Hand-over after the visit to a restaurant equipment dealer.

The dealer's customers can't find enough runners. It wants a food delivery robot in the shape of a waitress in a blue pinafore, with lit eyes, holding one tray. Staff load it and choose a table. It drives there without marks on the floor, speaks, and returns when the guest touches it. The dealer resells about 300 a year and repairs them on site, with one technician and hand tools.

What they need:
- Tray: at least 420 x 330 mm flat, 750 to 950 mm above the floor. It carries 7.5 kg. A guest may also rest a hand anywhere on the front edge (100 N) without tipping or breaking the robot.
- Size: at most 620 mm wide, 850 mm long and 1.65 m tall. It turns on the spot within a 1.25 m circle, between tables.
- Mass: at most 60 kg, for two people and a van.
- Driving: 0.7 m/s on level floors. It crosses square sills and lift lips of 5 mm at 0.2 m/s, fully loaded, also from rest.
- Stopping: within 0.5 m from full speed, fully loaded, also on emergency stop. It must notice a stair going down in time. The emergency stop follows IEC 60947.
- Moving it by hand: at most 30 N, even with a flat battery.
- Power: 24 V, about 50 W on average, ten hours on a charge.
- Surroundings: indoors, with spilt drinks, damp cloths, and knocks from chairs and children.

It is a middle-priced product: it must look finished from arm's length, but the dealer compares prices.

Our shop and suppliers are the usual ones for a service-robot builder: machining, fabrication and finishing, plastics by all common routes including laminates, castings, rubber, springs, electronics assembly, and catalogue drives and sensors.

# The design

**1. What the brief asks of the structure**

I calculate with 55 kg empty and 7.5 kg on the tray, so 613 N. Three cases size the robot:
- Starting against a 5 mm lip with a full tray sizes the drive.
- 100 N on a front corner of the tray sizes arms and mast.
- A stop from 0.7 m/s sizes brake and wheelbase.

**2. Drive wheels in the middle, so that it turns between tables**

Two driven wheels stand 360 mm apart under the body's axis, with four casters round them. The tray's front corners then sweep a circle of 1,110 mm. An axle 150 mm further back would need only two casters, but the circle grows to 1,390 mm and misses the brief.

Six wheels on a rigid frame would leave a drive wheel hanging over any dip. So each drive wheel sits on a swing arm, pivoted 130 mm ahead of the axle, with 4° of travel each way: 9 mm at the wheel.

**3. How hard to press the drive wheels down**

A spring of 2 mm wire, squeezed by 40 mm, gives 1.7 x 40 = 68 N. Through the arm that is 68 x 192 / 130 = 100 N at the wheel, and the drive unit's own weight adds about 25 N. The two wheels carry 250 N, nearly half of the empty robot. At a grip of 0.8 they can push with 200 N. Stiffer springs would grip better, but with a full tray the rear casters leave the floor at about 470 N.

**4. Casters and motors for a 5 mm lip**

With the casters trailing, the front pair carries about 239 N.
- 50 mm caster wheels need 239 x 0.75 = 179 N to climb.
- 38 mm wheels would need 239 x 0.92 = 220 N.

Each motor gives 0.17 N m. Through 25:1 at 80 % that is 3.4 N m rated, and 6 N m for about a second. Both together push with 2 x 6 / 0.0635 = 189 N. The thrust acts 84 mm below the arms' pivots, so it also presses the drive wheels down and relieves the casters; the need falls to about 150 N. That leaves room for rolling resistance. The 38 mm wheels would need about 175 N in the same way, which leaves almost no reserve.

At 2,800 rpm the 127 mm wheels run at 0.74 m/s. Each wheel's middle lies 30 mm outside its gearhead's flange, and the gearhead's bearings carry it. With both wheels on their bump stops, each can carry half of the loaded robot, 613 / 2 = 307 N, so the gearhead is bought for 350 N there.

**5. A heavy plate, low down**

The chassis is one 10 mm steel plate, 51 mm above the floor. A folded 3 mm tray would be lighter, but here weight helps: the plate's roughly 11 kg lies below the axle. Under it, below the battery, four screws hold a ballast plate of 220 x 146 x 20 mm, 5 kg. Without it, a hand on the tray's front edge would lift the rear casters from about 66 N. The casters are 65 mm high, so each goes up through a window against a welded saddle. It is changed from below with four screws. Four skids, 8 mm off the floor, clear the lips and catch the robot when it tilts.

**6. A steel skeleton, with shells that carry only themselves**

Load-bearing shells would need thick laminate and metal inserts at shoulders and waist. Instead, the tray's load runs through 20 x 3 mm arm tubes to a shoulder bar, then down two 25 x 2 mm square uprights and the rails under them to a deck on four posts.
- Uprights: payload, tray and hand give about 86 N m, or about 40 MPa at the tapped holes.
- Arm: with the hand on a corner, the near arm takes 80 N m at the elbow. 80,000 / 597 mm³ = 134 MPa, against a yield of 235.
- Rear tray stud: its hole leaves about 145 mm³ of the tube. 49 N m there would be 340 MPa, so the stud passes through both walls and is welded in. That weld carries the load past the hole.
- Shoulder: two M6 screws clamp each arm's square stub. The corner case asks about 5 kN of each screw.

**7. A human shape at 300 a year**

Hand-laid glass fibre gives the shape, but costs hours of labour for each shell. Injection moulds for pieces of this size can't be paid back at 300. So the shells are vacuum-formed ABS, 3 mm thick, split where each half leaves its tool. Strips back the main seams, which are filled and painted. The blue covers exactly the skirt's front half, so the colours meet at the seam. Liners that mate on their outer face are formed in hollow tools, so that this face is the accurate one.

**8. Seeing tables and stairs**

A laser scanner looks out of a slot 150 to 184 mm above the floor, which is open round the front. The deck above it stands on posts behind the slot. Two sensors under the tray watch the floor 590 mm ahead of the front casters. Five more look down from the base plate, for turns and reversing.

**9. Stopping, and pushing by hand**

Relays take each motor off its bridge and lay it on 12 Ω. This drags with about 100 N per m/s, without needing the battery. From 0.7 m/s, 62.5 x 0.7 / 100 = 0.44 m, leaving out friction, which shortens it, and the rotors' inertia, which acts like 19 kg more and alone makes it 0.57 m. A spring-applied brake would also hold on a slope, but the floors are level, and with a flat battery staff would need a lever to release it. A button on the back opens both motor circuits while it is held.

**10. Power, cables and access**

A pack of 25.6 V and 20 Ah stores 512 Wh, enough for 10.2 h at 50 W. It slides out behind a door and a strap, each with two screws. Most boards lie on the deck, or on a mast panel that faces a sealed hatch. Motor leads have slack at the swing arms. One loom climbs the mast, with plugs for the leads of torso and arms. The tray frame comes off with its own short leads.

**How the pieces are made**
- Plates, brackets and boxes: laser-cut and bent steel, zinc-plated or powder-coated.
- Mast and arms: sawn or bent tube, welded, then coated.
- Posts, guides, couplers and skids: turned from free-cutting steel. Turned pieces that are welded are S235.
- Tray band, frame and the brackets under them: welded stainless 304, for wet cloths.
- Shells, liners and tray: vacuum-formed ABS. The visor is smoked acrylic.
- Shoulder plugs and sonar bezel: printed. Speaker bezel: moulded.
- Seam strips: cut from ABS sheet and bent hot. Springs: coiled. Rubber stops and foam: cut. Circuit boards: etched and placed.
- Bought: gearmotors, wheels, casters, battery, scanner, computers, screen, switches and sensors.

**Order of assembly**
1. Weld the saddles into the base plate and coat it. Fit floor sensors, casters, skids and ballast plate.
2. Fit spring guides and droop stops. Build the drive units, pivot them, and add bump stops, springs and caps.
3. Add battery box, posts, base cover, scanner and pack.
4. Fit deck, battery door, mast, boards and loom. Test the drives with the wheels lifted.
5. Lower skirt and torso over the mast, then plug in the arms.
6. Bolt on the tray frame, then fit head, screen, hatch and tray.

**Check against the brief**
- Tray: met. About 465 x 365 mm flat, 862 mm up.
- Payload of 7.5 kg: met by calculation, with 134 MPa at the elbow against 235, hand included.
- Hand on the front edge: not shown yet. Without ballast the rear casters would lift from about 66 N. The ballast lies 294 mm behind the front casters, and the hand 341 mm ahead of these, so the rear ones stay down to about 66 + 49 x 294 / 341 = 108 N, just 8% spare on estimated masses. The casters' loads must be weighed and a full tray tested; if they lift early, the ballast must grow. Beyond 108 N the robot leans forward by a few degrees, until droop stops or skids catch it; I expect it to overturn only at about 150 + 42 = 192 N. Stud welds need a sum, and they and the shoulder clamps a proof load at a corner.
- Size: met. 546 x 751 x 1,500 mm, turning in 1,110 mm; the skids' wider stance may take the width up to 620 mm.
- Mass: open. It is rated at 55 kg, which I use for the loads; 5 kg of that is ballast. The limit is 60 kg, and a wider plate and cover add weight, so all pieces must be summed.
- Speed: met, 0.74 m/s.
- 5 mm lip: met by calculation, for a square approach; to be tested askew.
- Stop within 0.5 m: unproven, as 0.44 m leaves out rotors and friction. Friction must be measured, and the 12 Ω lowered if it is too small.
- Stairs: sensors look 590 mm ahead, more than the stopping distance; to be tested.
- Emergency stop: met. The button is bought with a certificate to IEC 60947-5-5; its panel hole follows the standard.
- Pushing by hand: about 28 N expected; to be tested.
- Voltage: met. Ten hours: a new pack lasts 10.2 h at 50 W, but ageing soon takes that margin. Unless the measured average is lower, the pack must grow.
- Spills, damp cloths, and knocks from chairs: the hatch is sealed; all to be tested.
- Knocks from children: missed. A push at shoulder height can overturn it, as set out below.
- Repair with hand tools: met for pack, casters and boards. Drives should come out below, through the plate's windows; this and changing a shell must be tried.
- Price: not costed; parts and hours must be summed.
- No marks on the floor: the laser scanner is there to find the way without guide lines, which needs software and a test. The black rubber tyres must be ordered in a non-marking grade.
- Eyes, speech, table choice and touch: the hardware is drawn; the software isn't in the model yet.
- Finished look: to be judged on a painted sample.

Still open: a narrow, tall robot is easily rocked, and the dealer must say how hard a push a full tray has to take. A sideways push at shoulder height lifts casters at about 39 N and overturns it at about 98 N; the ballast gives about 8 N of each. The overturning I don't accept, since a child can push that hard: before release the skids need a wider stance, at the rear too. They already stand at the rim of base plate and cover, so both must grow outward there, within the 620 mm allowed, and a push test must show that this is enough. The model doesn't have this yet: which push it must withstand, and how far plate, cover and battery door have to grow for it, must still be worked out. Relay braking starts at 70 / 62.5 = 1.1 m/s². Without the ballast it would be 1.2 m/s², about where the rear casters would get light; with it they carry more. There is no holding brake, so it must stay off ramps.

design.py (build123d, millimetres) builds the pieces and their assembly, and ends with product, the parts list, where each made piece names the folder of its shop programs. Its other words: bodies: what moves as one, the first standing still; joins: how the copies of a body hold; joints: a tree, each at 0 in the pose drawn; stops: copies that meet at the end of a range; couples: gears, screws, belts and cables; rolls: how it runs on the floor; springs: their two ends; cables: drawn only; order: each copy with the way it comes from, and how far; show: about six seconds of the product at work; along: threaded on before the wire is fixed; in_place: wound, tied or threaded where it sits; carries: the load of its use; yearly: how many are made in a year; spec: the ratings, loads, sizes and flows of such a product; drives: what moves each axis; tools: tool points with their payload; unit: two parts of one bought reducer or screw. Part 1 of 4:

FILE: design.py
"""Humanoid restaurant delivery robot: two sprung drive wheels, four casters, a steel mast and bonded ABS shells. It faces -y; its left is +x."""

import functools
import math
from bisect import bisect
from itertools import accumulate

from build123d import *


SIDES = (1, -1)  # left, right
FAR = 600
M3, M4, M5, M6 = 3, 4, 5, 6
CLEAR = {M3: 3.4, M4: 4.5, M5: 5.5, M6: 6.6}  # ISO 273, medium
PITCH = {M3: 0.5, M4: 0.7, M5: 0.8, M6: 1}  # ISO 261, coarse
CHAMFER, RUNNING, SLIP = 0.5, 0.1, 0.04
EDGE_BREAK = 0.3  # the cut edges of base plate and tray frame are chamfered so much on both faces

WALL, LINER, GLUE, BUTT, SEAM_GAP = 3, 4, 0.15, 0.18, 0.4
FRONT_HALF, BACK_HALF = (-FAR, -BUTT / 2), (BUTT / 2, FAR)
BASE_Z, SLOT_Z, COVER_TOP, HEM_Z, WAIST_Z, NECK_Z = 20, 150, 182, 184, 845, 1231
STRIP_T, STRIP_W = 1.5, {"skirt": 30, "waist": 24, "neck": 16, "head": 24, "arm": 16}  # the strips that back the seams
STRIP_END, STRIP_FLAT = 4, 2  # they end so far short of deck, collar, plugs and dish, and run so far straight between two curves
SLOT_Y, SLOT_DRAFT, SLOT_EDGE, BASE_EDGE = -70, 5, 10, 6
SKIRT_ROWS = [(0, 275), (63, 268), (160, 253), (275, 232), (390, 208), (505, 183), (615, 156), (710, 130), (785, 109), (845, 97), (875, 95)]  # z, half width
SKIRT_DEPTH, SKIRT_FULL = 0.9, 2.2  # depth over width; 2 is an ellipse
WAIST_ROWS, NECK_R = [(825, 97.5), (870, 97.5)], 49
TORSO_ROWS = [  # z, half width, depth in front, depth behind, fullness in front, fullness behind
    *((z, wide, wide * SKIRT_DEPTH, wide * SKIRT_DEPTH, SKIRT_FULL, SKIRT_FULL) for z, wide in WAIST_ROWS),
    (905, 102, 105, 83, 2.3, 2.4), (937, 115, 128, 82, 2.4, 2.6), (968, 134, 149, 83, 2.4, 2.8), (1012, 145, 164, 86, 2.4, 3),
    (1056, 149, 144, 87, 2.4, 3.2), (1098, 152, 107, 81, 2.5, 3.2), (1133, 153, 74, 67, 2.6, 3), (1151, 143, 59, 58, 2.5, 2.6),
    (1160, 104, 54, 54, 2.2, 2.2), (1169, 71, 51, 51, 2, 2), (1184, 53, NECK_R, NECK_R, 2, 2),
    (1208, NECK_R, NECK_R, NECK_R, 2, 2), (1246, NECK_R, NECK_R, NECK_R, 2, 2)]
SEAM_X, SHOULDER_GAP, ARM_X, ARM_TOP, FOREARM_Z, ELBOW_R, HAND_Y = 140, 0.8, 172, 1150, 821, 58, -355
ARM_FULL, SHOULDER_DOME, HAND_DOME = 2.1, 58, 42
UPPER_L, ELBOW_L = ARM_TOP - FOREARM_Z - ELBOW_R, ELBOW_R * math.pi / 2
ARM_L = UPPER_L + ELBOW_L - ELBOW_R - HAND_Y
DOME = [(f, 1 - math.sqrt(1 - f * f)) for f in (0.12, 0.3, 0.5, 0.7, 0.85, 0.95, 1)]
ARM_ROWS = [  # way along the arm, depth outward, depth inward, half thickness
    *((SHOULDER_DOME * s, 40 * f, 100 * f, 52 * f) for f, s in DOME), (110, 41, 70, 51), (160, 40, 44, 47), (205, 39, 31, 43), (UPPER_L, 37, 31, 39),
    (UPPER_L + ELBOW_L / 2, 37, 31, 41), (UPPER_L + ELBOW_L, 35, 31, 35), (ARM_L - 235, 32, 30, 28), (ARM_L - 150, 29, 28, 23), (ARM_L - 85, 33, 31, 22),
    *((ARM_L - HAND_DOME * s, 34 * f, 31 * f, 21 * f) for f, s in DOME[::-1])]
HEAD_Z, HEAD_R, HEAD_H = 1360, 132, 140
EAR_Z, EAR_TIP, EAR_ROOT, EAR_RING, EAR_STEP, EAR_FLANK = 1363, 159, (100, 69), (125, 58), (129, 51), (149, 30)  # x, radius
EAR_BLEND, EAR_EDGE = 12, 6  # the ear flows into the skull, and its step is rounded
VISOR_Z, VISOR_W, VISOR_H, VISOR_BOW, VISOR_R, VISOR_LAP, VISOR_RIM = 1356, 212, 142, 14, 16, 7, -56
SPEAKER_Z, BEZEL_D, BEZEL_RIM, BEZEL_H, BEZEL_SUNK, BEZEL_EDGE = 738, 89, 7, 5, 1, 2
BEZEL_T, BEZEL_DRAFT, BEZEL_SPIGOT, BEZEL_HOLE, BEZEL_DEEP = 2.4, 2, 71, 73, 12
BEZEL_BACK = BEZEL_H - BEZEL_SUNK - BEZEL_T
SPEAKER_X, SPEAKER_D, SPEAKER_H, MIC_X, MIC_D, MIC_H, MIC_RING, MIC_PORT, SEAT_RING = 7, 45, 14, -25, 9.7, 5, 18, 7, (1.3, 2.5)
GRILLE_D, GRILLE_PITCH = 2, 5
SONAR_Z, SONAR_BEZEL, SONAR_HOLE, SONAR_D, SONAR_L = 451, 25, 20, 16, 22
HATCH_Z, HATCH_W, HATCH_H, HATCH_R, HATCH_SCREWS, HATCH_TOP_SCREW = 400, 200, 260, 40, (156, 216), 520
HATCH_FRAME_H, HATCH_FRAME_DEEP, HATCH_WAY, HATCH_WAY_Z = 296, 40, (160, 212, 60), -6
SEAL_W, SEAL_T, SEAL_LAND, REBATE, REBATE_RAMP = 8, 3, 1.5, 2, 6
DOOR_Y, DOOR_Z, DOOR_ANGLE = 125, 100, 35  # the base cover's rear is the battery's door; its two screws
LUG_T, LUG_W, LUG_TOP, LUG_FOOT, LUG_SCREWS, LUG_GAP = 3, 20, 112, 36, (12, 24), 0.6  # the door's brackets
FLOAT_HOLE, FLOAT_WASHER = 8, (12, 4.3, 1)
CHARGE_Z, CHARGE_D, CHARGE_FLANGE, CHARGE_CAP, CAP_GRIP = 228, 16, (19, 4), (22, 6), 0.6  # GX16 socket
INSERT_HOLE = {M3: 4, M4: 5}
UNIT_TAP = 6  # depth of the threads in bought units

# Tray
TRAY_W, TRAY_D, TRAY_Y, TRAY_R = 500, 400, -305, 26
BAND_Z, BAND_H, BAND_T, BAND_GAP = 852, 30, 2, 1
FRAME_T, FRAME_RIM, FRAME_BAR, FRAME_R, PAD_D, PAD_H = 3, 16, 36, 20, 16, 4
TRAY_T, TRAY_LIP, TRAY_DRAFT, TRAY_EDGE = 2.6, 6, 12, 7
TRAY_Z, TRAY_TOP = BAND_Z + FRAME_T + PAD_H, BAND_Z + BAND_H + 3
RIB_L, RIB_W, RIB_H, RIB_PITCH, RIB_COUNT = 440, 9, 0.8, 24, 14
PADS = [(x, TRAY_Y + k * RIB_PITCH) for x in (-ARM_X, 0, ARM_X) for k in (-7, -3, 3, 7)]
FRAME_PLAY = 3  # the studs' slots
DROP_X, DROP_Y = 228, -486
DROP_TILT, DROP_T, DROP_W, DROP_FOOT, DROP_LEG, DROP_SEAT = 20, 2, 20, 12, 45, 24  # the drop sensors look at the floor 590 ahead of the front casters
WRIST_Y, WRIST_Z, WRIST_W, WRIST_T, WRIST_PITCH = -330, 820, 86, 14, 60.3  # 86-type wall switch
WRIST_BODY, WRIST_SEAT, WRIST_PLATE, WRIST_SHEET, WRIST_LEG = (48, 44, 20), 8, 80, 2, 24
TRAY_LEAD_X, TRAY_PLUG_Y, TRAY_PLUG, TRAY_CLIP_YS = 234, -220, (12, 32, 9), (-264, -398)  # the tray's own leads run under the frame's rim, from a plug at each wrist

# Chassis
PLATE_Z, PLATE_T, PLATE_W, PLATE_D, PLATE_R = 51, 10, 260, 235, 6
FLOOR_Z = PLATE_Z + PLATE_T
WHEEL_WINDOW, MOTOR_WINDOW = (144, 214, 68), (5, 38)  # x from, x to, half length; x from, half width: wheel, motor and gearhead come out below
CASTER_D, CASTER_W, CASTER_H, CASTER_TRAIL, CASTER_PLATE, CASTER_R, CASTER_PITCH, CASTER_T = 50, 16, 65, 16, 50, 5, 38, 2.5
CASTERS, CASTER_TURN = [(s * x, y) for x, y in ((98, -180), (184, 110)) for s in SIDES], 10  # as far out as the cover and the base plate's rim allow, their plates turned a little
SADDLE_L, SADDLE_T, SADDLE_LEG, CASTER_WINDOW = 67, 4, 30, 59
SKIDS, SKID_D, SKID_Z, SKID_NOSE = [(s * x, y) for x, y in ((50, -222), (234, -90)) for s in SIDES], 25, 8, 2  # clear of floor and sills, until a push or a hand on the tray tilts the robot
POST_X, POST_YS, POST_D, POST_NECK = 128, (-50, 110), 20, 14
POSTS = [(s * POST_X, y) for y in POST_YS for s in SIDES]
PILLARS, PILLAR_D = [(s * 141, -166) for s in SIDES], 12
TAP_DEPTH, PILOT_RUN = 14, 3
DECK_T, DECK_PLAY, TAB_Z, TAB_TOP, TAB_W, TAB_ANGLE = 3, 2.5, 210, 220, 24, 40
GROMMET_HOLE, GROMMET_BORE, GROMMET_D, GROMMET_LIP, GROMMET_YS = 36, 30, 42, 2, (35, -36)
FLOOR_EYES = [(0, -205), *((s * x, y) for x, y in ((194, -118), (170, 166)) for s in SIDES)]  # they lead the casters in turns on the spot and in reverse
EYE_D, EYE_H, EYE_LENS, EYE_PITCH, EYE_FLANGE, LEAD_HOLE = 22, 15, (14, 10), 30, 2, 12
BATTERY, BATTERY_Y, BOX_T, BOX_H, BOX_SCREWS = (215, 122, 88), 130, 1.5, 103, (160, 80)
BALLAST, BALLAST_T, BALLAST_R, BALLAST_SCREWS = (220, 146), 20, 10, (180, 116)  # 5 kg below the battery keep the rear casters down when a hand rests on the tray's front edge
PACK_SOCKET, XT60, XT60_GRIP = (-95, 20), (16, 8, 7), (18, 26, 12)  # x and height of the pack's socket; the plug's nose and its grip
FUSE_Z, FUSE_HOLDER, FUSE_CAP = 66, (18, 34, 12), (14, 20, 6)  # on the pack's back, right above the plug
SHELF_X, SHELF_W, SHELF_L, SHELF_H, SHELF_CLIP = 84, 44, 17, 107, 10  # two shelves are folded out of the box's front wall, for the leads' clips
FOAM_T, FOAM_GAP, FOAM_W, FOAM_L, FOAM_X, FOAM_Z = 6, 4, 30, 110, 45, 85  # squeezed by a third
DECK_Z = COVER_TOP + FOAM_GAP
DECK_TOP = DECK_Z + DECK_T
BOX_W, BOX_D, LID_H = BATTERY[0] + 2 * (FOAM_GAP + BOX_T), BATTERY[1] + 2 * (FOAM_GAP + BOX_T), BATTERY[2] + 2 * (FOAM_GAP + BOX_T)
LID_W, LID_FOOT, LID_SCREW, TONGUE_W, TONGUE_L, TONGUE_PITCH, TONGUE_SLOT = 130, 19, (45, 11), 30, 8, 80, (32, 3)
SCANNER_Y, SCANNER_Z, SCANNER_W, SCANNER_BASE, SCANNER_HEAD, SCANNER_PITCH = -125, 134, 60, 21, (54, 25), 46
STAND_W, STAND_D, STAND_T, STAND_FOOT, STAND_SCREWS = 90, 64, 2, 24, (118, 44)
STAND_Z, STAND_WINDOW = PLATE_Z - STAND_T, (STAND_W + 6, STAND_D + 6)  # the scanner goes in from below
SCANNER_WINDOW = (SCANNER_W + 6, SCANNER_W + 6, 8)
COVER_HOLES = [*(((0, y), GROMMET_D + 4) for y in GROMMET_YS), *((at, POST_NECK + 2) for at in POSTS)]

# Push-in clips, and the ways of the leads that they hold
CLIP_HOLE, CLIP_GRIP, CLIP_STEM, CLIP_L, CLIP_WALL = 4.8, 0.06, 5, 8, 1.5
SENSOR_LEAD, ARM_LEAD, PACK_LEAD = 3, 4, 6
SIDE_WAY, MIDDLE_WAY = (-156, 20, 80, -56), (-172, 0, 58, -66)  # y ahead of the swing arms' pivots, jog to the rear, x beside the scanner's window, y behind it
JOG_X = 134  # the jog starts here, and passes between pivot bracket and caster saddle
SIDE_CLIPS, MIDDLE_CLIPS = (170, 100, -104, 40), (36, -125, 26)  # their places along these ways
WALL_CLIP_YS, WALL_CLIP_H, SHELF_CLIP_X = (150, 80), 98, 69  # the rear sensors' leads follow the battery box, above the springs

# Drive units
WHEEL_D, WHEEL_W, WHEEL_X, RIM_D, RIM_T, WEB_T, WHEEL_PCD = 127, 30, 180, 100, 5, 6, 38
AXLE_Z = WHEEL_D / 2
GEAR_X, GEAR_W, GEAR_L, GEAR_PCD, GEAR_PILOT, GEAR_RATIO = 150, 60, 42, 70, 24, 25
CARRIER_D, CARRIER, SUN_D, SUN = 40, (20, 28), 12, (28.2, 38)  # their faces, behind the gearhead's flange
GEAR_PILOT_L, MOTOR_PILOT, MOTOR_PILOT_L, PILOT_PLAY = 3, 30, 3, 0.02  # the motor's spigot centres it in the gearhead, H7/h6
MOTOR_D, MOTOR_L, MOTOR_FLANGE, ROTOR_D, ROTOR_L, ROTOR_SHAFT, ROTOR_FLAT, ENCODER_D, ENCODER_L = 58, 75, 10, 38, 55, 6, 2.5, 44, 18
ENCODER_X = GEAR_X - GEAR_L - MOTOR_L - ENCODER_L / 2
SHAFT_D, SHAFT_L, KEY_W, KEY_L, KEY_SEAT, KEY_WAY, KEY_X = 10, 27.5, 3, 16, 1.8, 1.4, 166  # DIN 6885 A 3 x 3 x 16
SHAFT_COLLAR, SHAFT_TAP = 14, 12  # an M4 screw in the shaft's end draws the coupler against this collar
COUPLER_X, HUB_D, HUB_L, FLANGE_D, FLANGE_T, SPIGOT_D = 156, 24, 10, 52, 6, 20
WEB_X = COUPLER_X + HUB_L + FLANGE_T
SWING_T, SWING, PIVOT_Y, PIVOT_Z, PIVOT_D = 5, 4, -130, 84, 8  # ISO 7379 shoulder bolt
PIVOT_X, PIVOT_HOLE = GEAR_X + SWING_T / 2, PIVOT_D + RUNNING
CHEEKS, CHEEK_L, CHEEK_R, CHEEK_PITCH = 30, 42, 11, 26
PIVOT_BOSS, PIVOT_L, BUSH_D, BUSH_L, BUSH_FLANGE, BUSH_GRIP = 18, 27.3, 10, 10, (15, 1), 0.06
SPRING_X, SPRING_Y, SEAT_Z, SEAT_W, SEAT_L, SEAT_SLOT = 128, 62, 82, 30, 34, (14, 12)
SPRING_D, SPRING_WIRE, SPRING_L, SPRING_FREE, SPRING_COILS = 22, 2, 55, 95, 12  # 125 N on each wheel: the two carry nearly half of the empty robot
SPRING_Z = SEAT_Z + SWING_T
SWING_LAND, SWING_EYE, SWING_KNEE, SWING_TAIL, SWING_FOLD, SWING_R, SWING_RAKE = 3, 15, -60, 110, 94, 6, 4  # the swing arm's outline
GUIDE_D, CAP_D, CAP_T, BUFFER_D, BUFFER_GRIP = 10, 26, 4, 16, 0.5
DROOP_L, BUMP_L = 7, 41

# Mast and arm frames
TUBE, TUBE_T, TUBE_R = 25, 2, 4
RAIL_END, RAIL_ACCESS, UPRIGHT_X, SHOULDER_Z, SHOULDER_L, NECK_TOP = 16, 11, 35, 1092, 150, 1332
RAIL_Z, VENT_Z, NECK_BLOCK = DECK_TOP + TUBE / 2, 980, 44
TIE_ZS, TIE_W, TIE_T, LOOM_R = (580, 680, 780), 4.8, 1.2, 10
COLLAR_Z, COLLAR_TOP, COLLAR_EDGE, COLLAR_WINDOW, COLLAR_SCREW = 820, 868, 7, (156, 44, 12), (35, 852)
WAIST_PLATE, WAIST_T, WAIST_SCREWS = (116, 130, 20), 4, (60, 104)
WAIST_PLATE_Z = COLLAR_TOP - LINER - WAIST_T
STUB, STUB_R, STUB_FROM, STUB_TO, STUB_XS, STUB_HOLE = 20, 2, 10, ARM_X + 12, (22, 48), 8  # each arm is set to the torso by 1 each way
STUB_Y = (TUBE - 2 * TUBE_T - STUB) / 2
ARM_TUBE, ARM_TUBE_T, ARM_TUBE_END, STUD_D, STUD_HEAD, STUD_HOLE, STUD_YS = 20, 3, -322, 12, (20, 4), 12.1, (-170, -295)
PLUG_T, PLUG_LAND, PLUG_Z, PLUG_W, PLUG_PLAY, PLUG_WAY, PLUG_WAY_D = 6, 2, 990, 160, 4, (-20, 1040), 18
DISH_Z, DISH_TOP, DISH_WAY, DISH_SCREWS = 1234, 1256, (29, 14), [(s * 18, -31) for s in SIDES]
BROW_T, BROW_W, BROW_TOE, BROW_Z, BROW_TOP, BROW_NOTCH, BROW_SET, HEAD_SCREW_ZS = 2, 60, -44, 1332, 1366, (22, 24), 3, (1300, 1320)  # the head's bracket

# Back of the torso
POD_Y, POD_Z, POD_W, POD_H, POD_R, POD_DEEP, POD_DRAFT, POD_EDGE, POD_BLEND = 93, 1005, 156, 256, 16, 48, 5, 6, 2
SCREEN_Z, SCREEN, SCREEN_BEZEL, SCREEN_VIEW, SCREEN_SCREWS = 1029, (114, 180, 12), (144, 196, 2), (108, 172), (131, 176)
SCREEN_WINDOW = (SCREEN[0] + 1, SCREEN[1] + 1, 6)
SWITCH_Z, STOP_X, STOP_D, RELEASE_X, KEY_SWITCH_X, KEY_SWITCH_D = 905, -42, 22, 8, 46, 19  # IEC 60947-5-1 panel hole
STOP_DEEP, SWITCH_DEEP = 34, 30
PAINT_FILM = 0.18  # filler, primer and top coat under the screen, the switches and the waist and door screws
PANEL_Y = POD_Y + PAINT_FILM
SWITCH_HOLES = [(STOP_X, STOP_D + SEAM_GAP), *((x, KEY_SWITCH_D + SEAM_GAP) for x in (RELEASE_X, KEY_SWITCH_X))]

# Boards: size, middle and the places of their plugs. Two lie on the deck under the hatch, two stand on a panel on the mast and face it
BOARD_T, BOARD_R, BOARD_HOLE, BOARD_INSET, STANDOFF_L, STANDOFF_D, PLUG_H = 1.6, 3, 3.2, 5, 10, 4.2, 8
RACK, RACK_T, RACK_R, RACK_Z, RACK_PITCH = (144, 208), 2, 6, 400, 150
BOARDS = {"power": ((110, 116), (-58, 120)), "drive": ((110, 116), (58, 120)), "sensor": ((100, 90), (0, 452)), "computer": ((102, 102), (0, 350))}
ON_DECK, ON_RACK = ("power", "drive"), ("sensor", "computer")
PLUGS = {
    "power": {"battery": (35, -50), "charger": (13, -50), "key": (-8, -50), "stop": (11, 50), "motors": (34, 50), "status": (-31, -50), "computer": (-48, 38), "screen": (-48, 23), "sensors": (-48, -5)},
    "drive": {"supply": (-37, 50), "right motor": (-12, 50), "release": (8, 50), "left motor": (28, 50), "status": (-31, -50), "link": (-7, -50), "right encoder": (12, -50), "left encoder": (32, -50)},
    "sensor": {**{f"floor {k + 1}": (16 * k - 32, 38) for k in range(5)}, "right drop": (-32, -38), "left drop": (-16, -38), "wrist": (0, -38), "sonar": (16, -38), "eyes": (33, -38),
               "supply": (-43, 16), "link": (-43, -2), "audio": (43, 14), "speaker": (43, -12)},
    "computer": {"supply": (-33, 42), "network": (-14, 42), "scanner": (4, 42), "drive": (19, 42), "sensor": (34, 42)}}
INLINE_L, INLINE_T, POLE = 26, 7, 2.5  # JST SM pairs on the back of uprights and panel: poles, x and z
INLINES = {"left arm": (5, UPRIGHT_X, 1045), "right arm": (5, -UPRIGHT_X, 1045), "stop": (2, -UPRIGHT_X, 965), "microphone": (2, 62, 460), "key": (4, UPRIGHT_X, 965)}
RELEASE_PLUG_Z, RELEASE_PLUG = 1005, (12, 34, 11)  # a JST EL pair on the left upright's side
TABLET, TABLET_GAP = (70, 100), 6
EYE_BOARD, EYE_BOARD_Y, EYE_BOARD_Z, EYE_SPAN, EYE_BOARD_PITCH, EYE_PLUG = (132, 36), -96, 1356, 96, 44, (0, -6)
EYE_BOARD_HOLES = [(s * EYE_BOARD_PITCH / 2, 0) for s in SIDES]


# Sculpted bodies

def even(rows, count, span):
    """Rows at even steps, on curves that pass through the given ones and never overshoot them."""
    steps = [span(a, b) for a, b in zip(rows, rows[1:])]
    rates = [[(v - u) / h for u, v in zip(a, b)] for a, b, h in zip(rows, rows[1:], steps)]
    slopes = [rates[0], *([2 * p * q / (p + q) if p * q > 0 else 0 for p, q in zip(a, b)] for a, b in zip(rates, rates[1:])), rates[-1]]
    run, out = [0, *accumulate(steps)], []
    for i in range(count):
        s = i * run[-1] / (count - 1)
        k = min(bisect(run, s), len(steps)) - 1
        t, h = (s - run[k]) / steps[k], steps[k]
        out.append([(1 + 2 * t) * (1 - t) ** 2 * a + t * (1 - t) ** 2 * h * p + t * t * (3 - 2 * t) * b + t * t * (t - 1) * h * q
                    for a, b, p, q in zip(rows[k], rows[k + 1], slopes[k], slopes[k + 1])])
    return out


def turns(count):
    return [2 * math.pi * (j + 0.5) / count for j in range(count)]


def oval(turn, wide, deep, full):
    """A point of a superellipse."""
    c, s = math.cos(turn), math.sin(turn)
    k = (abs(c) ** full + abs(s) ** full) ** (-1 / full)
    return wide * k * c, deep * k * s


def skin(rings, inset, ruled=False):
    """A smooth solid through rings of points, each moved inward along the surface's normal."""
    count, wires = len(rings[0]), []
    for i, ring in enumerate(rings):
        before, after = rings[max(i - 1, 0)], rings[min(i + 1, len(rings) - 1)]
        points = [p - (ring[(j + 1) % count] - ring[j - 1]).cross(after[j] - before[j]).normalized() * inset for j, p in enumerate(ring)]
        if i in (0, len(rings) - 1):
            square = (ring[count // 4] - ring[0]).cross(ring[count // 2] - ring[0]).normalized()
            level = sum(p.dot(square) for p in points) / count
            points = [p + square * (level - p.dot(square)) for p in points]
        wires.append(Wire([Edge.make_spline(points, periodic=True, parameters=list(range(count + 1)))]))
    return Solid.make_loft(wires, ruled)


@functools.cache
def skirt_body(inset):
    rows = even(SKIRT_ROWS, 18, lambda a, b: b[0] - a[0])
    return skin([[Vector(*oval(t, wide, wide * SKIRT_DEPTH, SKIRT_FULL), z) for t in turns(28)] for z, wide in rows], inset)


@functools.cache
def torso_body(inset):
    rows = even(TORSO_ROWS, 36, lambda a, b: math.hypot(b[0] - a[0], 0.7 * (b[1] - a[1])))
    return skin([[Vector(*(oval(t, wide, back, full_back) if t < math.pi else oval(t, wide, front, full_front)), z) for t in turns(28)]
                 for z, wide, front, back, full_front, full_back in rows], inset)


@functools.cache
def back_body(inset):
    """The torso with the flat seat for the touch screen and the three switches."""
    step = inset * math.tan(math.radians(45 - POD_DRAFT / 2))
    with BuildPart() as body:
        with BuildSketch(Plane.XZ.offset(inset - POD_Y)), Locations((0, POD_Z)):
            RectangleRounded(POD_W - 2 * step, POD_H - 2 * step, POD_R - step)
        extrude(amount=POD_DEEP - inset, taper=-POD_DRAFT)
        fillet(body.edges().group_by(Axis.Y)[-1], POD_EDGE - inset)
        add(torso_body(inset))
        fillet(body.edges(Select.NEW), POD_BLEND + inset)
    return body.part


@functools.cache
def collar_body(inset):
    with BuildPart() as body:
        add(skirt_body(WALL + GLUE + inset) & slab(z=(COLLAR_Z - COLLAR_EDGE, COLLAR_TOP - inset)))
        fillet(body.edges().group_by(Axis.Z)[-1], COLLAR_EDGE - inset)
    return body.part


def along_arm(s):
    """The left arm's middle so far from its top, and the way across it: down from the shoulder, round the elbow and forward to the mitten."""
    bend = min(max((s - UPPER_L) / ELBOW_R, 0), math.pi / 2)
    centre = Vector(ARM_X, -ELBOW_R * (1 - math.cos(bend)) - max(s - UPPER_L - ELBOW_L, 0), ARM_TOP - min(s, UPPER_L) - ELBOW_R * math.sin(bend))
    return centre, Vector(0, -math.cos(bend), math.sin(bend))


@functools.cache
def arm_body(inset):
    rings = []
    for s, outward, inward, half in even(ARM_ROWS, 56, lambda a, b: math.hypot(b[0] - a[0], 1.6 * (b[3] - a[3]))):
        centre, across = along_arm(s)
        points = [oval(t, outward if math.cos(t) > 0 else inward, half, ARM_FULL) for t in turns(20)]
        rings.append([centre + Vector(u, 0, 0) + across * v for u, v in points])
    return skin(rings, inset)


@functools.cache
def skull(inset):
    with BuildPart() as body:
        with BuildSketch(Plane.YZ):
            with Locations((0, HEAD_Z)):
                Ellipse(HEAD_R - inset, HEAD_H - inset)
            split(bisect_by=Plane.YZ)
        revolve(axis=Axis.Z)
    return body.part


@functools.cache
def dish_body(inset):
    return skull(WALL + GLUE + inset) & slab(z=(DISH_Z + inset, HEAD_Z))


@functools.cache
def head_body(inset):
    """The skull with its two ears: a ring-shaped step and a blunt dome each."""
    root, ring, step, flank = [(x - inset * nx, r - inset * nr) for (x, r), (nx, nr) in
                               zip((EAR_ROOT, EAR_RING, EAR_STEP, EAR_FLANK), ((0, 1.1), (0.7, 0.8), (0.8, 0.7), (0.85, 0.55)))]
    with BuildPart() as body:
        with BuildSketch(Plane.XY.offset(EAR_Z)) as ear:
            with BuildLine():
                Polyline((EAR_TIP - inset, 0), (root[0], 0), root, ring, step)
                Spline(step, flank, (EAR_TIP - inset, 0), tangents=[(0.8, -0.6), (0, -1)])
            make_face()
            for corner, radius in ((ring, EAR_EDGE - inset), (step, EAR_EDGE + inset)):
                fillet(ear.vertices().sort_by_distance(corner)[0], radius)
        revolve(axis=Axis((0, 0, EAR_Z), (1, 0, 0)))
        mirror(about=Plane.YZ)
        add(skull(inset))
        fillet(body.edges(Select.NEW), EAR_BLEND + inset)
    return body.part


@functools.cache
def base_body(inset):
    """The lowest part of the skirt's cone, with the scanner slot sunk into its front."""
    lean = math.radians(SLOT_DRAFT)
    wall_y = lambda z: SLOT_Y - (COVER_TOP - z) * math.tan(lean) + inset / math.cos(lean)
    with BuildPart() as body:
        with BuildSketch(Plane.YZ) as side:
            Polygon((-FAR, 1), (FAR, 1), (FAR, COVER_TOP - inset), (wall_y(COVER_TOP - inset), COVER_TOP - inset), (wall_y(SLOT_Z - inset), SLOT_Z - inset), (-FAR, SLOT_Z - inset), align=None)
            for corner, radius in ((0, SLOT_EDGE + inset), (-1, SLOT_EDGE - inset)):
                fillet(side.vertices().filter_by_position(Axis.X, -FAR / 2, 0).sort_by(Axis.Y)[corner], radius)
        extrude(amount=FAR, both=True)
        add(skirt_body(inset), mode=Mode.INTERSECT)
        tops = body.edges().filter_by_position(Axis.Z, SLOT_Z - inset - 1, COVER_TOP)
        fillet(tops - tops.filter_by(GeomType.LINE), BASE_EDGE - inset)
    return body.part


@functools.cache
def tray_body(inset):
    """The tray's bowl, run up past its rim."""
    deep, lean = TRAY_TOP - TRAY_Z, math.tan(math.radians(TRAY_DRAFT))
    step = TRAY_LIP + deep * lean + inset * (math.hypot(1, lean) - lean)
    with BuildPart() as body:
        with BuildSketch(Plane.XY.offset(TRAY_Z + inset)), Locations((0, TRAY_Y)):
            RectangleRounded(TRAY_W - 2 * step, TRAY_D - 2 * step, TRAY_R - step)
        extrude(amount=deep + TRAY_LIP, taper=-TRAY_DRAFT)
        fillet(body.edges().group_by(Axis.Z)[0], TRAY_EDGE - inset)
        with BuildSketch(Plane.XY.offset(TRAY_Z + inset)), Locations((0, TRAY_Y)), GridLocations(0, RIB_PITCH, 1, RIB_COUNT):
            SlotOverall(RIB_L + 0.6 * inset, RIB_W + 0.6 * inset)
        extrude(amount=RIB_H, taper=55, mode=Mode.SUBTRACT)
    return body.part


# Outlines and places

def slab(x=(-FAR, FAR), y=(-FAR, FAR), z=(-FAR, 3 * FAR)):
    return Solid.make_box(x[1] - x[0], y[1] - y[0], z[1] - z[0], Plane((x[0], y[0], z[0])))


def corners(wide, deep, x=0, y=0):
    return [(x + i * wide / 2, y + j * deep / 2) for i in SIDES for j in SIDES]


def bolt_circle(diameter):
    return corners(diameter / math.sqrt(2), diameter / math.sqrt(2))


def facing(at, way, x_dir=None):
    """A place whose z axis points the given way."""
    return Location(Plane(at, x_dir=x_dir, z_dir=way))


def spot(body, start, way):
    """Where a line from inside leaves a body, with z along the surface's normal."""
    point, normal = max(body.find_intersection_points(Axis(start, way)), key=lambda hit: hit[0].dot(Vector(way)))
    normal = normal if normal.dot(Vector(way)) > 0 else -normal
    return Plane(point, x_dir=Vector(0, 0, 1).cross(normal).normalized(), z_dir=normal)


def plate_outline(wide, deep):
    """The skirt's oval in twelve arcs."""
    points = [oval(k * math.pi / 12, wide, deep, SKIRT_FULL) for k in range(25)]
    return Face(Wire([Edge.make_three_point_arc(*points[k:k + 3]) for k in range(0, 24, 2)]))


def bent(thick, *line):
    """The section of a strip that is bent along this middle line, with an inside radius of one thickness."""
    with BuildSketch() as section:
        with BuildLine():
            FilletPolyline(*line, radius=1.5 * thick)
        trace(line_width=thick)
    return section.sketch


def upright(sketch, way):
    """A sketch in x and z, run out to the front (-1) or the back (1)."""
    return extrude(Plane.XZ * sketch, FAR, dir=(0, way, 0), mode=Mode.PRIVATE)


@functools.cache
def visor_outline(grow):
    wide, high = VISOR_W / 2 + grow, VISOR_H / 2 + grow
    with BuildSketch() as outline:
        with BuildLine():
            for s in SIDES:
                ThreePointArc((s * (wide - VISOR_BOW), VISOR_Z - high), (s * wide, VISOR_Z), (s * (wide - VISOR_BOW), VISOR_Z + high))
                Line((VISOR_BOW - wide, VISOR_Z + s * high), (wide - VISOR_BOW, VISOR_Z + s * high))
        make_face()
        fillet(outline.vertices(), VISOR_R + grow)
    return outline.sketch


@functools.cache
def window(z, wide, high, radius):
    with BuildSketch() as outline, Locations((0, z)):
        RectangleRounded(wide, high, radius)
    return outline.sketch


def hatch_outline(grow):
    return window(HATCH_Z, HATCH_W + 2 * grow, HATCH_H + 2 * grow, HATCH_R + grow)


def hatch_way(grow):
    """The frame's window, in the frame's own plane."""
    wide, high, radius = HATCH_WAY
    return window(HATCH_WAY_Z, wide + 2 * grow, high + 2 * grow, radius + grow)


def clip_height(lead):
    return CLIP_WALL + lead / 2


def plate_clips(side, way, places):
    """The clips of a floor sensor's way on the base plate: sideways, then back, then inward. A clip's lead runs along its x."""
    (ahead, jog, beside, behind), (*first, second, third) = way, places
    return [*(Location((side * x, ahead if x > JOG_X else ahead + jog, FLOOR_Z)) for x in first),
            Location((side * beside, second, FLOOR_Z), (0, 0, 90)), Location((side * third, behind, FLOOR_Z))]


def plan(places):
    return [tuple(at.position)[:2] for at in places]


def drill(planes, diameter, depth, above=1):
    """Holes square to a curved face, in the piece that is being built."""
    with Locations(*(plane.offset(above) for plane in planes)):
        Cylinder(diameter / 2, depth + above, align=(Align.CENTER, Align.CENTER, Align.MAX), mode=Mode.SUBTRACT)


def rod(diameter, start, end, mode=Mode.ADD):
    """A cylinder along z, in the piece that is being built."""
    with Locations((0, 0, (start + end) / 2)):
        Cylinder(diameter / 2, abs(end - start), mode=mode)


def pierce(plane, points, diameter, depth=FAR):
    """Holes through both ways from a plane, in the piece that is being built."""
    with BuildSketch(plane) as holes, Locations(*points):
        Circle(diameter / 2)
    extrude(holes.sketch, amount=depth, both=True, mode=Mode.SUBTRACT)


HEM_SPOTS, DOOR_SPOTS = ([spot(skirt_body(0), (0, 0, z), (s * math.sin(math.radians(angle)), math.cos(math.radians(angle)), 0)) for s in SIDES]
                         for z, angle in ((TAB_Z, TAB_ANGLE), (DOOR_Z, DOOR_ANGLE)))
LUG_LEAN = math.tan(math.asin(DOOR_SPOTS[0].z_dir.Z))
LUG_FACES = [at.offset(-WALL - LUG_GAP - LUG_T / 2) for at in DOOR_SPOTS]
LUGS_AT = [facing((at.origin.X, at.origin.Y, FLOOR_Z), (0, 0, 1), (at.z_dir.X, at.z_dir.Y, 0)) for at in LUG_FACES]  # x outward
LUG_HOLES = [(-inward, 0) for inward in LUG_SCREWS]
LUG_POINTS = plan(at * Location(p) for at in LUGS_AT for p in LUG_HOLES)
DROP_SEAT_AT = Location((0, 0, -DROP_T / 2), (-DROP_TILT, 0, 0)) * Location((0, DROP_SEAT, -DROP_T / 2))
DROP_HOLES = [DROP_SEAT_AT * Location((0, s * EYE_PITCH / 2)) for s in SIDES]
HATCH_SPOTS = [spot(skirt_body(0), (x, 0, z), (0, 1, 0)) for x, z in (*corners(*HATCH_SCREWS, 0, HATCH_Z), (0, HATCH_TOP_SCREW))]
HATCH_MIDDLE = spot(skirt_body(0), (0, 0, HATCH_Z), (0, 1, 0)).offset(-HATCH_FRAME_DEEP)
HATCH_FRAME_AT = Location(Plane(HATCH_MIDDLE.origin, x_dir=(1, 0, 0), z_dir=HATCH_MIDDLE.y_dir))  # it leans with the skirt
HATCH_FRAME_SPOTS = [Plane(HATCH_FRAME_AT.inverse() * at.location) for at in HATCH_SPOTS]
WAIST_SPOTS = [spot(torso_body(0), (s * COLLAR_SCREW[0], 0, COLLAR_SCREW[1]), (0, 1, 0)) for s in SIDES]
CHARGE_SPOT = spot(skirt_body(0), (0, 0, CHARGE_Z), (0, 1, 0))
SPEAKER_SPOT = spot(skirt_body(0), (0, 0, SPEAKER_Z), (0, -1, 0))
SONAR_SPOT = spot(skirt_body(0), (0, 0, SONAR_Z), (0, -1, 0))
SONAR_Y = SONAR_SPOT.origin.Y - 2
WRIST_LEAD_Y, WRIST_HOLE, STUD_WAY = -158, 8, 12.3  # holes beside the wrist and over the hand
WRIST_SPOT = spot(arm_body(0), (ARM_X, WRIST_LEAD_Y, FOREARM_Z), (1, 0, 0))
ARM_HOLES = [Plane((ARM_X, y, BAND_Z)) for y in STUD_YS]
BOARD_HOLES = {name: corners(w - 2 * BOARD_INSET, d - 2 * BOARD_INSET, *at) for name, ((w, d), at) in BOARDS.items()}
RACK_SCREWS = corners(2 * UPRIGHT_X, RACK_PITCH, 0, RACK_Z)
FLOOR_EYE_SCREWS = [(x, y + s * EYE_PITCH / 2) for x, y in FLOOR_EYES for s in SIDES]
CASTER_PLATES_AT = [Location((x, y, 0), (0, 0, math.copysign(CASTER_TURN, x))) for x, y in CASTERS]
CASTER_SCREWS = plan(at * Location(p) for at in CASTER_PLATES_AT for p in corners(CASTER_PITCH, CASTER_PITCH))
PLATE_CLIPS_AT = [*(at for s in SIDES for at in plate_clips(s, SIDE_WAY, SIDE_CLIPS)), *plate_clips(1, MIDDLE_WAY, MIDDLE_CLIPS)]
SHELF_Y, SHELF_Z = BATTERY_Y - BOX_D / 2 - SHELF_CLIP, FLOOR_Z + SHELF_H
SHELF_CLIPS = [(s * SHELF_CLIP_X, SHELF_Y) for s in SIDES]
PACK_CLIP = (PACK_SOCKET[0], SHELF_Y)
TRAY_CLIPS, TRAY_PLUGS = ([(s * TRAY_LEAD_X, y) for s in SIDES for y in ys] for ys in (TRAY_CLIP_YS, [TRAY_PLUG_Y]))
CHEEK_SCREWS = corners(2 * PIVOT_X, CHEEK_PITCH, 0, PIVOT_Y)
GUIDES = [(s * SPRING_X, SPRING_Y) for s in SIDES]
STUDS = [(s * ARM_X, y) for s in SIDES for y in STUD_YS]
WRIST_SCREW_YS = [WRIST_Y + s * WRIST_PITCH / 2 for s in SIDES]
LID_SCREWS = [(s * LID_SCREW[0], BATTERY_Y + BOX_D / 2 + LID_SCREW[1]) for s in SIDES]


# Formed shells

def shell(body, keep, wall=WALL, inset=0):
    """What is kept of a body, hollowed to the wall, in the piece that is being built."""
    add(body(inset) & keep)
    add(body(inset + wall), mode=Mode.SUBTRACT)


def make_base_cover():
    with BuildPart() as cover:
        shell(base_body, slab(y=(-FAR, DOOR_Y), z=(BASE_Z, FAR)))
        with BuildSketch(Plane.XY.offset(SLOT_Z)), Locations((0, SCANNER_Y)):
            RectangleRounded(*SCANNER_WINDOW)
        extrude(amount=2 * WALL, both=True, mode=Mode.SUBTRACT)
        for at, diameter in COVER_HOLES:
            pierce(Plane.XY.offset(COVER_TOP), [at], diameter, 2 * WALL)
        pierce(Plane.XY.offset(SLOT_Z), PILLARS, CLEAR[M6], 2 * WALL)
    return cover.part


def make_battery_door():
    """Two screws from outside hold it on its brackets, and it slides off to the rear."""
    with BuildPart() as door:
        shell(base_body, slab(y=(DOOR_Y + 2 * SEAM_GAP, FAR), z=(BASE_Z, FAR)))
        drill(DOOR_SPOTS, FLOAT_HOLE, 2 * WALL)
    return door.part


def make_skirt_front():
    with BuildPart() as half:
        shell(skirt_body, slab(y=FRONT_HALF, z=(HEM_Z, WAIST_Z)))
        pierce(Plane.XZ, [(0, SPEAKER_Z)], BEZEL_HOLE)
        pierce(Plane.XZ, [(0, SONAR_Z)], SONAR_HOLE)
    return half.part


def make_skirt_back():
    with BuildPart() as half:
        shell(skirt_body, slab(y=BACK_HALF, z=(HEM_Z, WAIST_Z)))
        add(upright(hatch_outline(0), 1), mode=Mode.SUBTRACT)
        drill(HEM_SPOTS, FLOAT_HOLE, 2 * WALL)
        drill([CHARGE_SPOT], CHARGE_D + 0.2, 2 * WALL)
    return half.part


def make_hatch():
    with BuildPart() as hatch:
        shell(skirt_body, upright(hatch_outline(-2 * SEAM_GAP), 1))
        drill(HATCH_SPOTS, CLEAR[M4], 2 * WALL)
    return hatch.part


def make_torso_front():
    with BuildPart() as half:
        shell(torso_body, slab((-SEAM_X, SEAM_X), FRONT_HALF, (WAIST_Z + BUTT, NECK_Z - BUTT)))
    return half.part


def make_torso_back():
    seat = Plane.XZ.offset(-POD_Y)
    with BuildPart() as half:
        shell(back_body, slab((-SEAM_X, SEAM_X), BACK_HALF, (WAIST_Z + BUTT, NECK_Z - BUTT)))
        add(upright(window(SCREEN_Z, *SCREEN_WINDOW), 1), mode=Mode.SUBTRACT)
        for x, diameter in SWITCH_HOLES:
            pierce(seat, [(x, SWITCH_Z)], diameter, 2 * WALL)
        pierce(seat, corners(*SCREEN_SCREWS, 0, SCREEN_Z), INSERT_HOLE[M3], 2 * WALL)
        drill(WAIST_SPOTS, CLEAR[M4], 2 * WALL)
    return half.part


def make_head_front():
    with BuildPart() as half:
        shell(head_body, slab(y=FRONT_HALF, z=(NECK_Z, 3 * FAR)))
        add(upright(visor_outline(0), -1), mode=Mode.SUBTRACT)
    return half.part


def make_head_back():
    with BuildPart() as half:
        shell(head_body, slab(y=BACK_HALF, z=(NECK_Z, 3 * FAR)))
    return half.part


def make_visor():
    with BuildPart() as visor:
        shell(skull, upright(visor_outline(-SEAM_GAP), -1))
    return visor.part


@functools.cache
def make_left_outer_arm():
    with BuildPart() as half:
        shell(arm_body, slab(x=(ARM_X + BUTT / 2, FAR)))
        drill(ARM_HOLES, STUD_WAY, BAND_Z - FOREARM_Z)
        drill([WRIST_SPOT], WRIST_HOLE, 2 * WALL)
    return half.part


@functools.cache
def make_left_inner_arm():
    with BuildPart() as half:
        shell(arm_body, slab(x=(SEAM_X + SHOULDER_GAP, ARM_X - BUTT / 2)))
        drill(ARM_HOLES, STUD_WAY, BAND_Z - FOREARM_Z)
    return half.part


def make_right_outer_arm():
    return mirror(make_left_outer_arm(), Plane.YZ)


def make_right_inner_arm():
    return mirror(make_left_inner_arm(), Plane.YZ)


def make_tray():
    with BuildPart() as tray:
        add(tray_body(0) & slab(z=(0, TRAY_TOP)))
        with BuildSketch(Plane.XY.offset(TRAY_TOP)), Locations((0, TRAY_Y)):
            RectangleRounded(TRAY_W, TRAY_D, TRAY_R)
        extrude(amount=-TRAY_T)
        add(tray_body(TRAY_T), mode=Mode.SUBTRACT)
    return tray.part



def behind_hatch(inset):
    return skirt_body(WALL + GLUE + inset).moved(HATCH_FRAME_AT.inverse())


@functools.cache
def hatch_frame_body(inset):
    """The skirt's inside, which ramps down to the seal's rebate round the window."""
    outline, face, foot, brim = (Plane.XZ * hatch_way(SEAL_LAND + SEAL_W)).wire(), behind_hatch(0), [], []
    for turn in turns(48):
        start, along = outline @ (turn / math.tau), outline % (turn / math.tau)
        at = spot(face, start, (0, 1, 0))
        out = at.z_dir.cross(along).normalized()
        out *= math.copysign(1, out.dot(start))
        low, ramp = at.offset(-REBATE - inset).origin + out * (inset * REBATE / REBATE_RAMP / 2), out * REBATE_RAMP + at.z_dir * REBATE
        foot.append(low - ramp / 4)
        brim.append(low + ramp * 5 / 4)
    rebate = skin([[Vector(p.X, 0, p.Z) for p in foot], foot, brim, [Vector(p.X, 2 * HATCH_FRAME_DEEP, p.Z) for p in brim]], 0, ruled=True)
    return behind_hatch(inset) - (rebate - behind_hatch(REBATE + inset))


def make_hatch_frame():
    with BuildPart() as frame:
        shell(hatch_frame_body, slab(y=(0, FAR), z=(-HATCH_FRAME_H / 2, HATCH_FRAME_H / 2)), LINER)
        add(upright(hatch_way(0), 1), mode=Mode.SUBTRACT)
        drill(HATCH_FRAME_SPOTS, INSERT_HOLE[M4], WALL + 2 * LINER)
    return frame.part


def make_waist_collar():
    """The skirt hangs by it on the waist plate, and its upper half takes the torso."""
    with BuildPart() as collar:
        shell(collar_body, slab(z=(COLLAR_Z, COLLAR_TOP)), LINER)
        with BuildSketch(Plane.XY.offset(COLLAR_TOP)):
            RectangleRounded(*COLLAR_WINDOW)
        extrude(amount=-2 * LINER, mode=Mode.SUBTRACT)
        pierce(Plane.XY.offset(COLLAR_TOP), corners(*WAIST_SCREWS), CLEAR[M4], 2 * LINER)
        drill(WAIST_SPOTS, INSERT_HOLE[M4], WALL + 2 * LINER)
    return collar.part

def make_head_dish():
    """The head's floor: the neck post passes through it, and the head's bracket stands on it."""
    with BuildPart() as dish:
        shell(dish_body, slab(z=(DISH_Z, DISH_TOP)), LINER)
        with BuildSketch(Plane.XY.offset(DISH_Z)):
            RectangleRounded(TUBE + SEAM_GAP, TUBE + SEAM_GAP, TUBE_R)
        extrude(amount=LINER, mode=Mode.SUBTRACT)
        pierce(Plane.XY.offset(DISH_Z), [(0, DISH_WAY[0])], DISH_WAY[1], LINER)
        pierce(Plane.XY.offset(DISH_Z), DISH_SCREWS, INSERT_HOLE[M4], LINER)
    return dish.part


def make_visor_frame():
    with BuildPart() as frame:
        shell(skull, slab(y=(-FAR, VISOR_RIM), z=(VISOR_Z - VISOR_H / 2 - VISOR_LAP, VISOR_Z + VISOR_H / 2 + VISOR_LAP)), WALL, WALL + GLUE)
        add(upright(visor_outline(-VISOR_LAP), -1), mode=Mode.SUBTRACT)
    return frame.part


# Seam strips: bonded into one half, each stands out as a tongue that locates the other half and backs the seam

def level_rays(low, high, count):
    return [((0, 0, low + k * (high - low) / (count - 1)), (1, 0, 0)) for k in range(count)]


def fan(centre, first, angles):
    """Rays that rise from a level one."""
    return [(centre, Vector(first) * math.cos(math.radians(a)) + Vector(0, 0, math.sin(math.radians(a)))) for a in angles]


ARM_MARKS = [80, 115, 160, 205, 245, *(UPPER_L + k * ELBOW_L / 3 for k in range(4)), *(ARM_L - s for s in (275, 240, 205, 150, 100, 50))]  # on top it ends before the studs
SEAMS = {  # the body, the seam's plane, and rays from inside that lay the strip along it
    "skirt": (skirt_body, Plane.XZ, [*level_rays(DECK_TOP + STRIP_END, 710, 5), *level_rays(770, COLLAR_Z - STRIP_END, 2)]),
    "waist": (torso_body, Plane.XZ, level_rays(COLLAR_TOP + STRIP_END, PLUG_Z - 2 * STRIP_END, 6)),
    "neck": (torso_body, Plane.XZ, [*(((x, 0, SHOULDER_Z), (0, 0, 1)) for x in (SEAM_X - PLUG_T - PLUG_LAND - STRIP_END, 105, 82, 64)), *level_rays(1178, NECK_Z - STRIP_END, 4)]),
    "head": (skull, Plane.XZ, [((0, 0, DISH_TOP + STRIP_END), (1, 0, 0)), *fan((0, 0, HEAD_Z), (1, 0, 0), range(-20, 201, 20)), ((0, 0, DISH_TOP + STRIP_END), (-1, 0, 0))]),
    "arm": (arm_body, Plane.YZ.offset(ARM_X), [*(along_arm(s) for s in ARM_MARKS[-4::-1]), *fan(along_arm(SHOULDER_DOME)[0], (0, -1, 0), range(0, 181, 30)),
                                              *((centre, -across) for centre, across in map(along_arm, ARM_MARKS))])}


def seam_line(name):
    """The corners of a strip's middle line in its seam's plane, and their radii. Its edges lie on the shell; adhesive fills the hollow between them."""
    body, seam, rays = SEAMS[name]
    marks = []
    for start, way in rays:
        hits = [hit for s in SIDES for hit in body(WALL + GLUE + STRIP_T / 2).find_intersection_points(Axis(Vector(start) + seam.z_dir * (s * STRIP_W[name] / 2), way))]
        point, normal = min((hit for hit in hits if (hit[0] - start).dot(Vector(way)) > 0), key=lambda hit: hit[0].dot(Vector(way)))
        marks.append((Vector(*tuple(seam.to_local_coords(point))[:2]), Vector(-normal.dot(seam.y_dir), normal.dot(seam.x_dir)).normalized()))
    line, radii = [], []
    for (a, u), (b, v) in zip(marks, marks[1:]):
        u, v = (t * math.copysign(1, t.dot(b - a)) for t in (u, v))
        reach = (b - a).length / (2 * math.cos(math.radians(u.get_angle(v)) / 4)) ** 2
        pair = [a + u * reach, b - v * reach]
        line += pair
        radii += [(reach - STRIP_FLAT / 2) / math.tan(math.radians(t.get_angle(pair[1] - pair[0])) / 2) for t in (u, v)]
    return [marks[0][0], *line, marks[-1][0]], radii


def seam_strip(name):
    line, radii = seam_line(name)
    with BuildPart() as strip:
        with BuildSketch(SEAMS[name][1]):
            with BuildLine():
                FilletPolyline(*line, radius=radii)
            trace(line_width=STRIP_T)
        extrude(amount=STRIP_W[name] / 2, both=True)
    return strip.part


def make_skirt_strip():
    return seam_strip("skirt")


def make_waist_strip():
    return seam_strip("waist")


def make_neck_strip():
    return seam_strip("neck")


def make_head_strip():
    return seam_strip("head")


def make_arm_strip():
    return seam_strip("arm")


# Printed and moulded fittings

def shoulder_plug(body, x, play):
    """A bulkhead that closes a shell at the arm's seam, with a square hole for the shoulder stub and a round one that the leads' plugs pass."""
    with BuildPart() as plug:
        add(body(WALL + GLUE) & slab(x, (-PLUG_W / 2, PLUG_W / 2), (PLUG_Z, ARM_TOP + WALL)))
        extrude(plug.faces().sort_by(SortBy.AREA)[-1], amount=PLUG_LAND)
        with BuildSketch(Plane.YZ), Locations((STUB_Y, SHOULDER_Z)):
            RectangleRounded(STUB + play, STUB + play, STUB_R)
        extrude(amount=FAR, mode=Mode.SUBTRACT)
        pierce(Plane.YZ, [PLUG_WAY], PLUG_WAY_D)
    return plug.part


@functools.cache
def make_left_torso_plug():
    return shoulder_plug(torso_body, (SEAM_X - PLUG_T, SEAM_X), PLUG_PLAY)


def make_right_torso_plug():
    return mirror(make_left_torso_plug(), Plane.YZ)


def make_arm_plug():
    return shoulder_plug(arm_body, (SEAM_X + SHOULDER_GAP, SEAM_X + PLUG_T), SEAM_GAP)


def make_right_arm_plug():
    return mirror(make_arm_plug(), Plane.YZ)


def skirt_at_speaker():
    return skirt_body(-GLUE).moved(SPEAKER_SPOT.location.inverse())


def make_speaker_bezel():
    """The round fitting under the tray, moulded: a rim, a grille for the speaker and a small ring for the microphone. z = 0 is the skirt's face."""
    grille = [(SPEAKER_X + i * GRILLE_PITCH, j * GRILLE_PITCH) for i in range(-3, 4) for j in range(-3, 4) if math.hypot(i, j) < 3.3]
    foot, back = Plane.XY.offset(-BEZEL_DEEP), Plane.XY.offset(BEZEL_BACK)
    with BuildPart() as bezel:
        with BuildSketch(foot):
            Circle(BEZEL_D / 2)
        extrude(amount=BEZEL_DEEP + BEZEL_H, taper=BEZEL_DRAFT)
        fillet(bezel.edges().group_by(Axis.Z)[-1], BEZEL_EDGE)
        with BuildSketch(foot):
            Circle(BEZEL_D / 2 - BEZEL_T)
        extrude(amount=BEZEL_DEEP + BEZEL_BACK, taper=BEZEL_DRAFT, mode=Mode.SUBTRACT)
        add(skirt_at_speaker(), mode=Mode.SUBTRACT)
        with BuildSketch(Plane.XY.offset(BEZEL_H)):
            Circle(BEZEL_D / 2 - BEZEL_RIM)
            with Locations((MIC_X, 0)):
                Circle(MIC_RING / 2, mode=Mode.SUBTRACT)
        extrude(amount=-BEZEL_SUNK, mode=Mode.SUBTRACT)
        with BuildSketch(Plane.XZ):
            Polygon((BEZEL_SPIGOT / 2, BEZEL_BACK), (BEZEL_SPIGOT / 2 - 0.2, -BEZEL_DEEP), (BEZEL_SPIGOT / 2 - 1.4, -BEZEL_DEEP), (BEZEL_SPIGOT / 2 - 1.6, BEZEL_BACK), align=None)
        revolve(axis=Axis.Z)
        with BuildSketch(back):
            for x, diameter in ((SPEAKER_X, SPEAKER_D), (MIC_X, MIC_D)):
                with Locations((x, 0)):
                    Circle(diameter / 2 + GLUE + SEAT_RING[0])
                    Circle(diameter / 2 + GLUE, mode=Mode.SUBTRACT)
        extrude(amount=-SEAT_RING[1])
        pierce(back, grille, GRILLE_D, BEZEL_H)
        pierce(back, [(MIC_X, 0)], MIC_PORT, BEZEL_H)
    return bezel.part


def make_sonar_bezel():
    with BuildPart() as bezel:
        with BuildSketch(Plane.XZ.offset(-SONAR_Y - SONAR_L / 2)), Locations((0, SONAR_Z)):
            Circle(SONAR_BEZEL / 2)
        extrude(amount=SONAR_L)
        add(skirt_body(-GLUE), mode=Mode.SUBTRACT)
        with BuildSketch(Plane.XZ.offset(-SONAR_Y - SONAR_L / 2 - WALL)), Locations((0, SONAR_Z)):
            Circle(SONAR_HOLE / 2 - GLUE)
        extrude(amount=SONAR_L)
        split(bisect_by=SONAR_SPOT.offset(2.5), keep=Keep.BOTTOM)
        pierce(Plane.XZ, [(0, SONAR_Z)], SONAR_D + GLUE)
    return bezel.part


# Sheet metal

def make_base_plate():
    near, far, half = WHEEL_WINDOW
    with BuildPart() as plate:
        with BuildSketch(Plane.XY.offset(PLATE_Z)):
            add(plate_outline(PLATE_W, PLATE_D))
            with BuildSketch(mode=Mode.SUBTRACT) as windows:
                for s in SIDES:
                    with Locations((s * (near + far) / 2, 0)):
                        Rectangle(far - near, 2 * half)
                    with Locations((s * (near + MOTOR_WINDOW[0]) / 2, 0)):
                        Rectangle(near - MOTOR_WINDOW[0], 2 * MOTOR_WINDOW[1])
                with Locations((0, SCANNER_Y)):
                    Rectangle(*STAND_WINDOW)
                fillet(windows.vertices(), PLATE_R)
            with Locations(*CASTER_PLATES_AT):
                RectangleRounded(CASTER_WINDOW, CASTER_WINDOW, (CASTER_WINDOW - CASTER_PITCH) / 2, mode=Mode.SUBTRACT)
                Rectangle(SADDLE_L + SEAM_GAP, SADDLE_LEG + SEAM_GAP, mode=Mode.SUBTRACT)
        extrude(amount=PLATE_T)
        pierce(Plane.XY, POSTS + GUIDES + SKIDS, CLEAR[M6])
        pierce(Plane.XY, plan(PLATE_CLIPS_AT), CLIP_HOLE)
        pierce(Plane.XY, PILLARS + CHEEK_SCREWS, CLEAR[M5])
        pierce(Plane.XY, FLOOR_EYES, LEAD_HOLE)
        pierce(Plane.XY, LID_SCREWS + LUG_POINTS + corners(*BOX_SCREWS, 0, BATTERY_Y) + corners(*STAND_SCREWS, 0, SCANNER_Y), M4)
        pierce(Plane.XY, FLOOR_EYE_SCREWS, M3)
        pierce(Plane.XY, corners(*BALLAST_SCREWS, 0, BATTERY_Y), M5)
    return plate.part


def make_ballast_plate():
    """It hangs under the base plate, below the battery."""
    with BuildPart() as ballast:
        with BuildSketch(Plane.XY.offset(PLATE_Z)), Locations((0, BATTERY_Y)):
            RectangleRounded(*BALLAST, BALLAST_R)
        extrude(amount=-BALLAST_T)
        pierce(Plane.XY, corners(*BALLAST_SCREWS, 0, BATTERY_Y), CLEAR[M5])
    return ballast.part


def make_caster_saddle():
    """It bridges a caster's window. Its two legs are welded into the window's notches, flush with the base plate's underside."""
    leg, top = (SADDLE_L - SADDLE_T) / 2, CASTER_H + SADDLE_T / 2
    with BuildPart() as saddle:
        with BuildSketch(Plane.XZ):
            add(bent(SADDLE_T, (-leg, PLATE_Z), (-leg, top), (leg, top), (leg, PLATE_Z)))
        extrude(amount=SADDLE_LEG / 2, both=True)
        with BuildSketch(Plane.XY.offset(CASTER_H)):
            RectangleRounded(CASTER_PLATE, CASTER_PLATE, CASTER_R)
        extrude(amount=SADDLE_T)
        pierce(Plane.XY, corners(CASTER_PITCH, CASTER_PITCH), M4)
    return saddle.part


def make_deck():
    """The slot's ceiling and the boards' shelf, with two tabs for the skirt's hem."""
    edge = spot(skirt_body(WALL), (0, 0, DECK_TOP), (1, 0, 0)).origin.X, spot(skirt_body(WALL), (0, 0, DECK_TOP), (0, 1, 0)).origin.Y
    with BuildPart() as deck:
        with BuildSketch(Plane.XY.offset(DECK_Z)):
            add(plate_outline(edge[0] - DECK_PLAY, edge[1] - DECK_PLAY))
        extrude(amount=DECK_T)
        for hem in HEM_SPOTS:
            middle = hem.offset(-WALL - SEAM_GAP - DECK_T / 2).origin
            out = Vector(hem.z_dir.X, hem.z_dir.Y).normalized()
            lean = hem.z_dir.Z / hem.z_dir.dot(out)
            side = Plane((middle.X, middle.Y, 0), x_dir=out, z_dir=out.cross(Vector(0, 0, 1)))
            level = DECK_Z + DECK_T / 2
            with BuildSketch(side), Locations((TAB_W / 2, level)):
                Rectangle(2 * TAB_W, 2 * DECK_T)
            extrude(amount=TAB_W / 2 + DECK_T, both=True, mode=Mode.SUBTRACT)
            with BuildSketch(side):
                add(bent(DECK_T, (-TAB_W, level), ((middle.Z - level) * lean, level), ((middle.Z - TAB_TOP) * lean, TAB_TOP)))
            extrude(amount=TAB_W / 2, both=True)
        drill(HEM_SPOTS, M4, WALL + 2 * DECK_T)
        pierce(Plane.XY, POSTS, CLEAR[M6])
        pierce(Plane.XY, [(0, y) for y in GROMMET_YS], GROMMET_HOLE)
        pierce(Plane.XY, [p for name in ON_DECK for p in BOARD_HOLES[name]], STANDOFF_D)
    return deck.part


def make_board_panel():
    with BuildPart() as panel:
        with BuildSketch(Plane.XZ.offset(-TUBE / 2)), Locations((0, RACK_Z)):
            RectangleRounded(*RACK, RACK_R)
        extrude(amount=-RACK_T)
        pierce(Plane.XZ, RACK_SCREWS, CLEAR[M5])
        pierce(Plane.XZ, [p for name in ON_RACK for p in BOARD_HOLES[name]], STANDOFF_D)
    return panel.part


def make_door_bracket():
    """Its foot points inward, and its leg leans with the door."""
    high, top = LUG_FACES[0].origin.Z - FLOOR_Z, LUG_TOP - FLOOR_Z
    with BuildPart() as bracket:
        with BuildSketch(Plane.XZ):
            heel = (high - LUG_T / 2) * LUG_LEAN
            add(bent(LUG_T, (heel - LUG_FOOT, LUG_T / 2), (heel, LUG_T / 2), ((high - top) * LUG_LEAN, top)))
        extrude(amount=LUG_W / 2, both=True)
        pierce(Plane.XY, LUG_HOLES, CLEAR[M4], LUG_T)
        drill([Plane((0, 0, high), z_dir=(1, 0, LUG_LEAN))], M4, LUG_T, above=LUG_T)
    return bracket.part
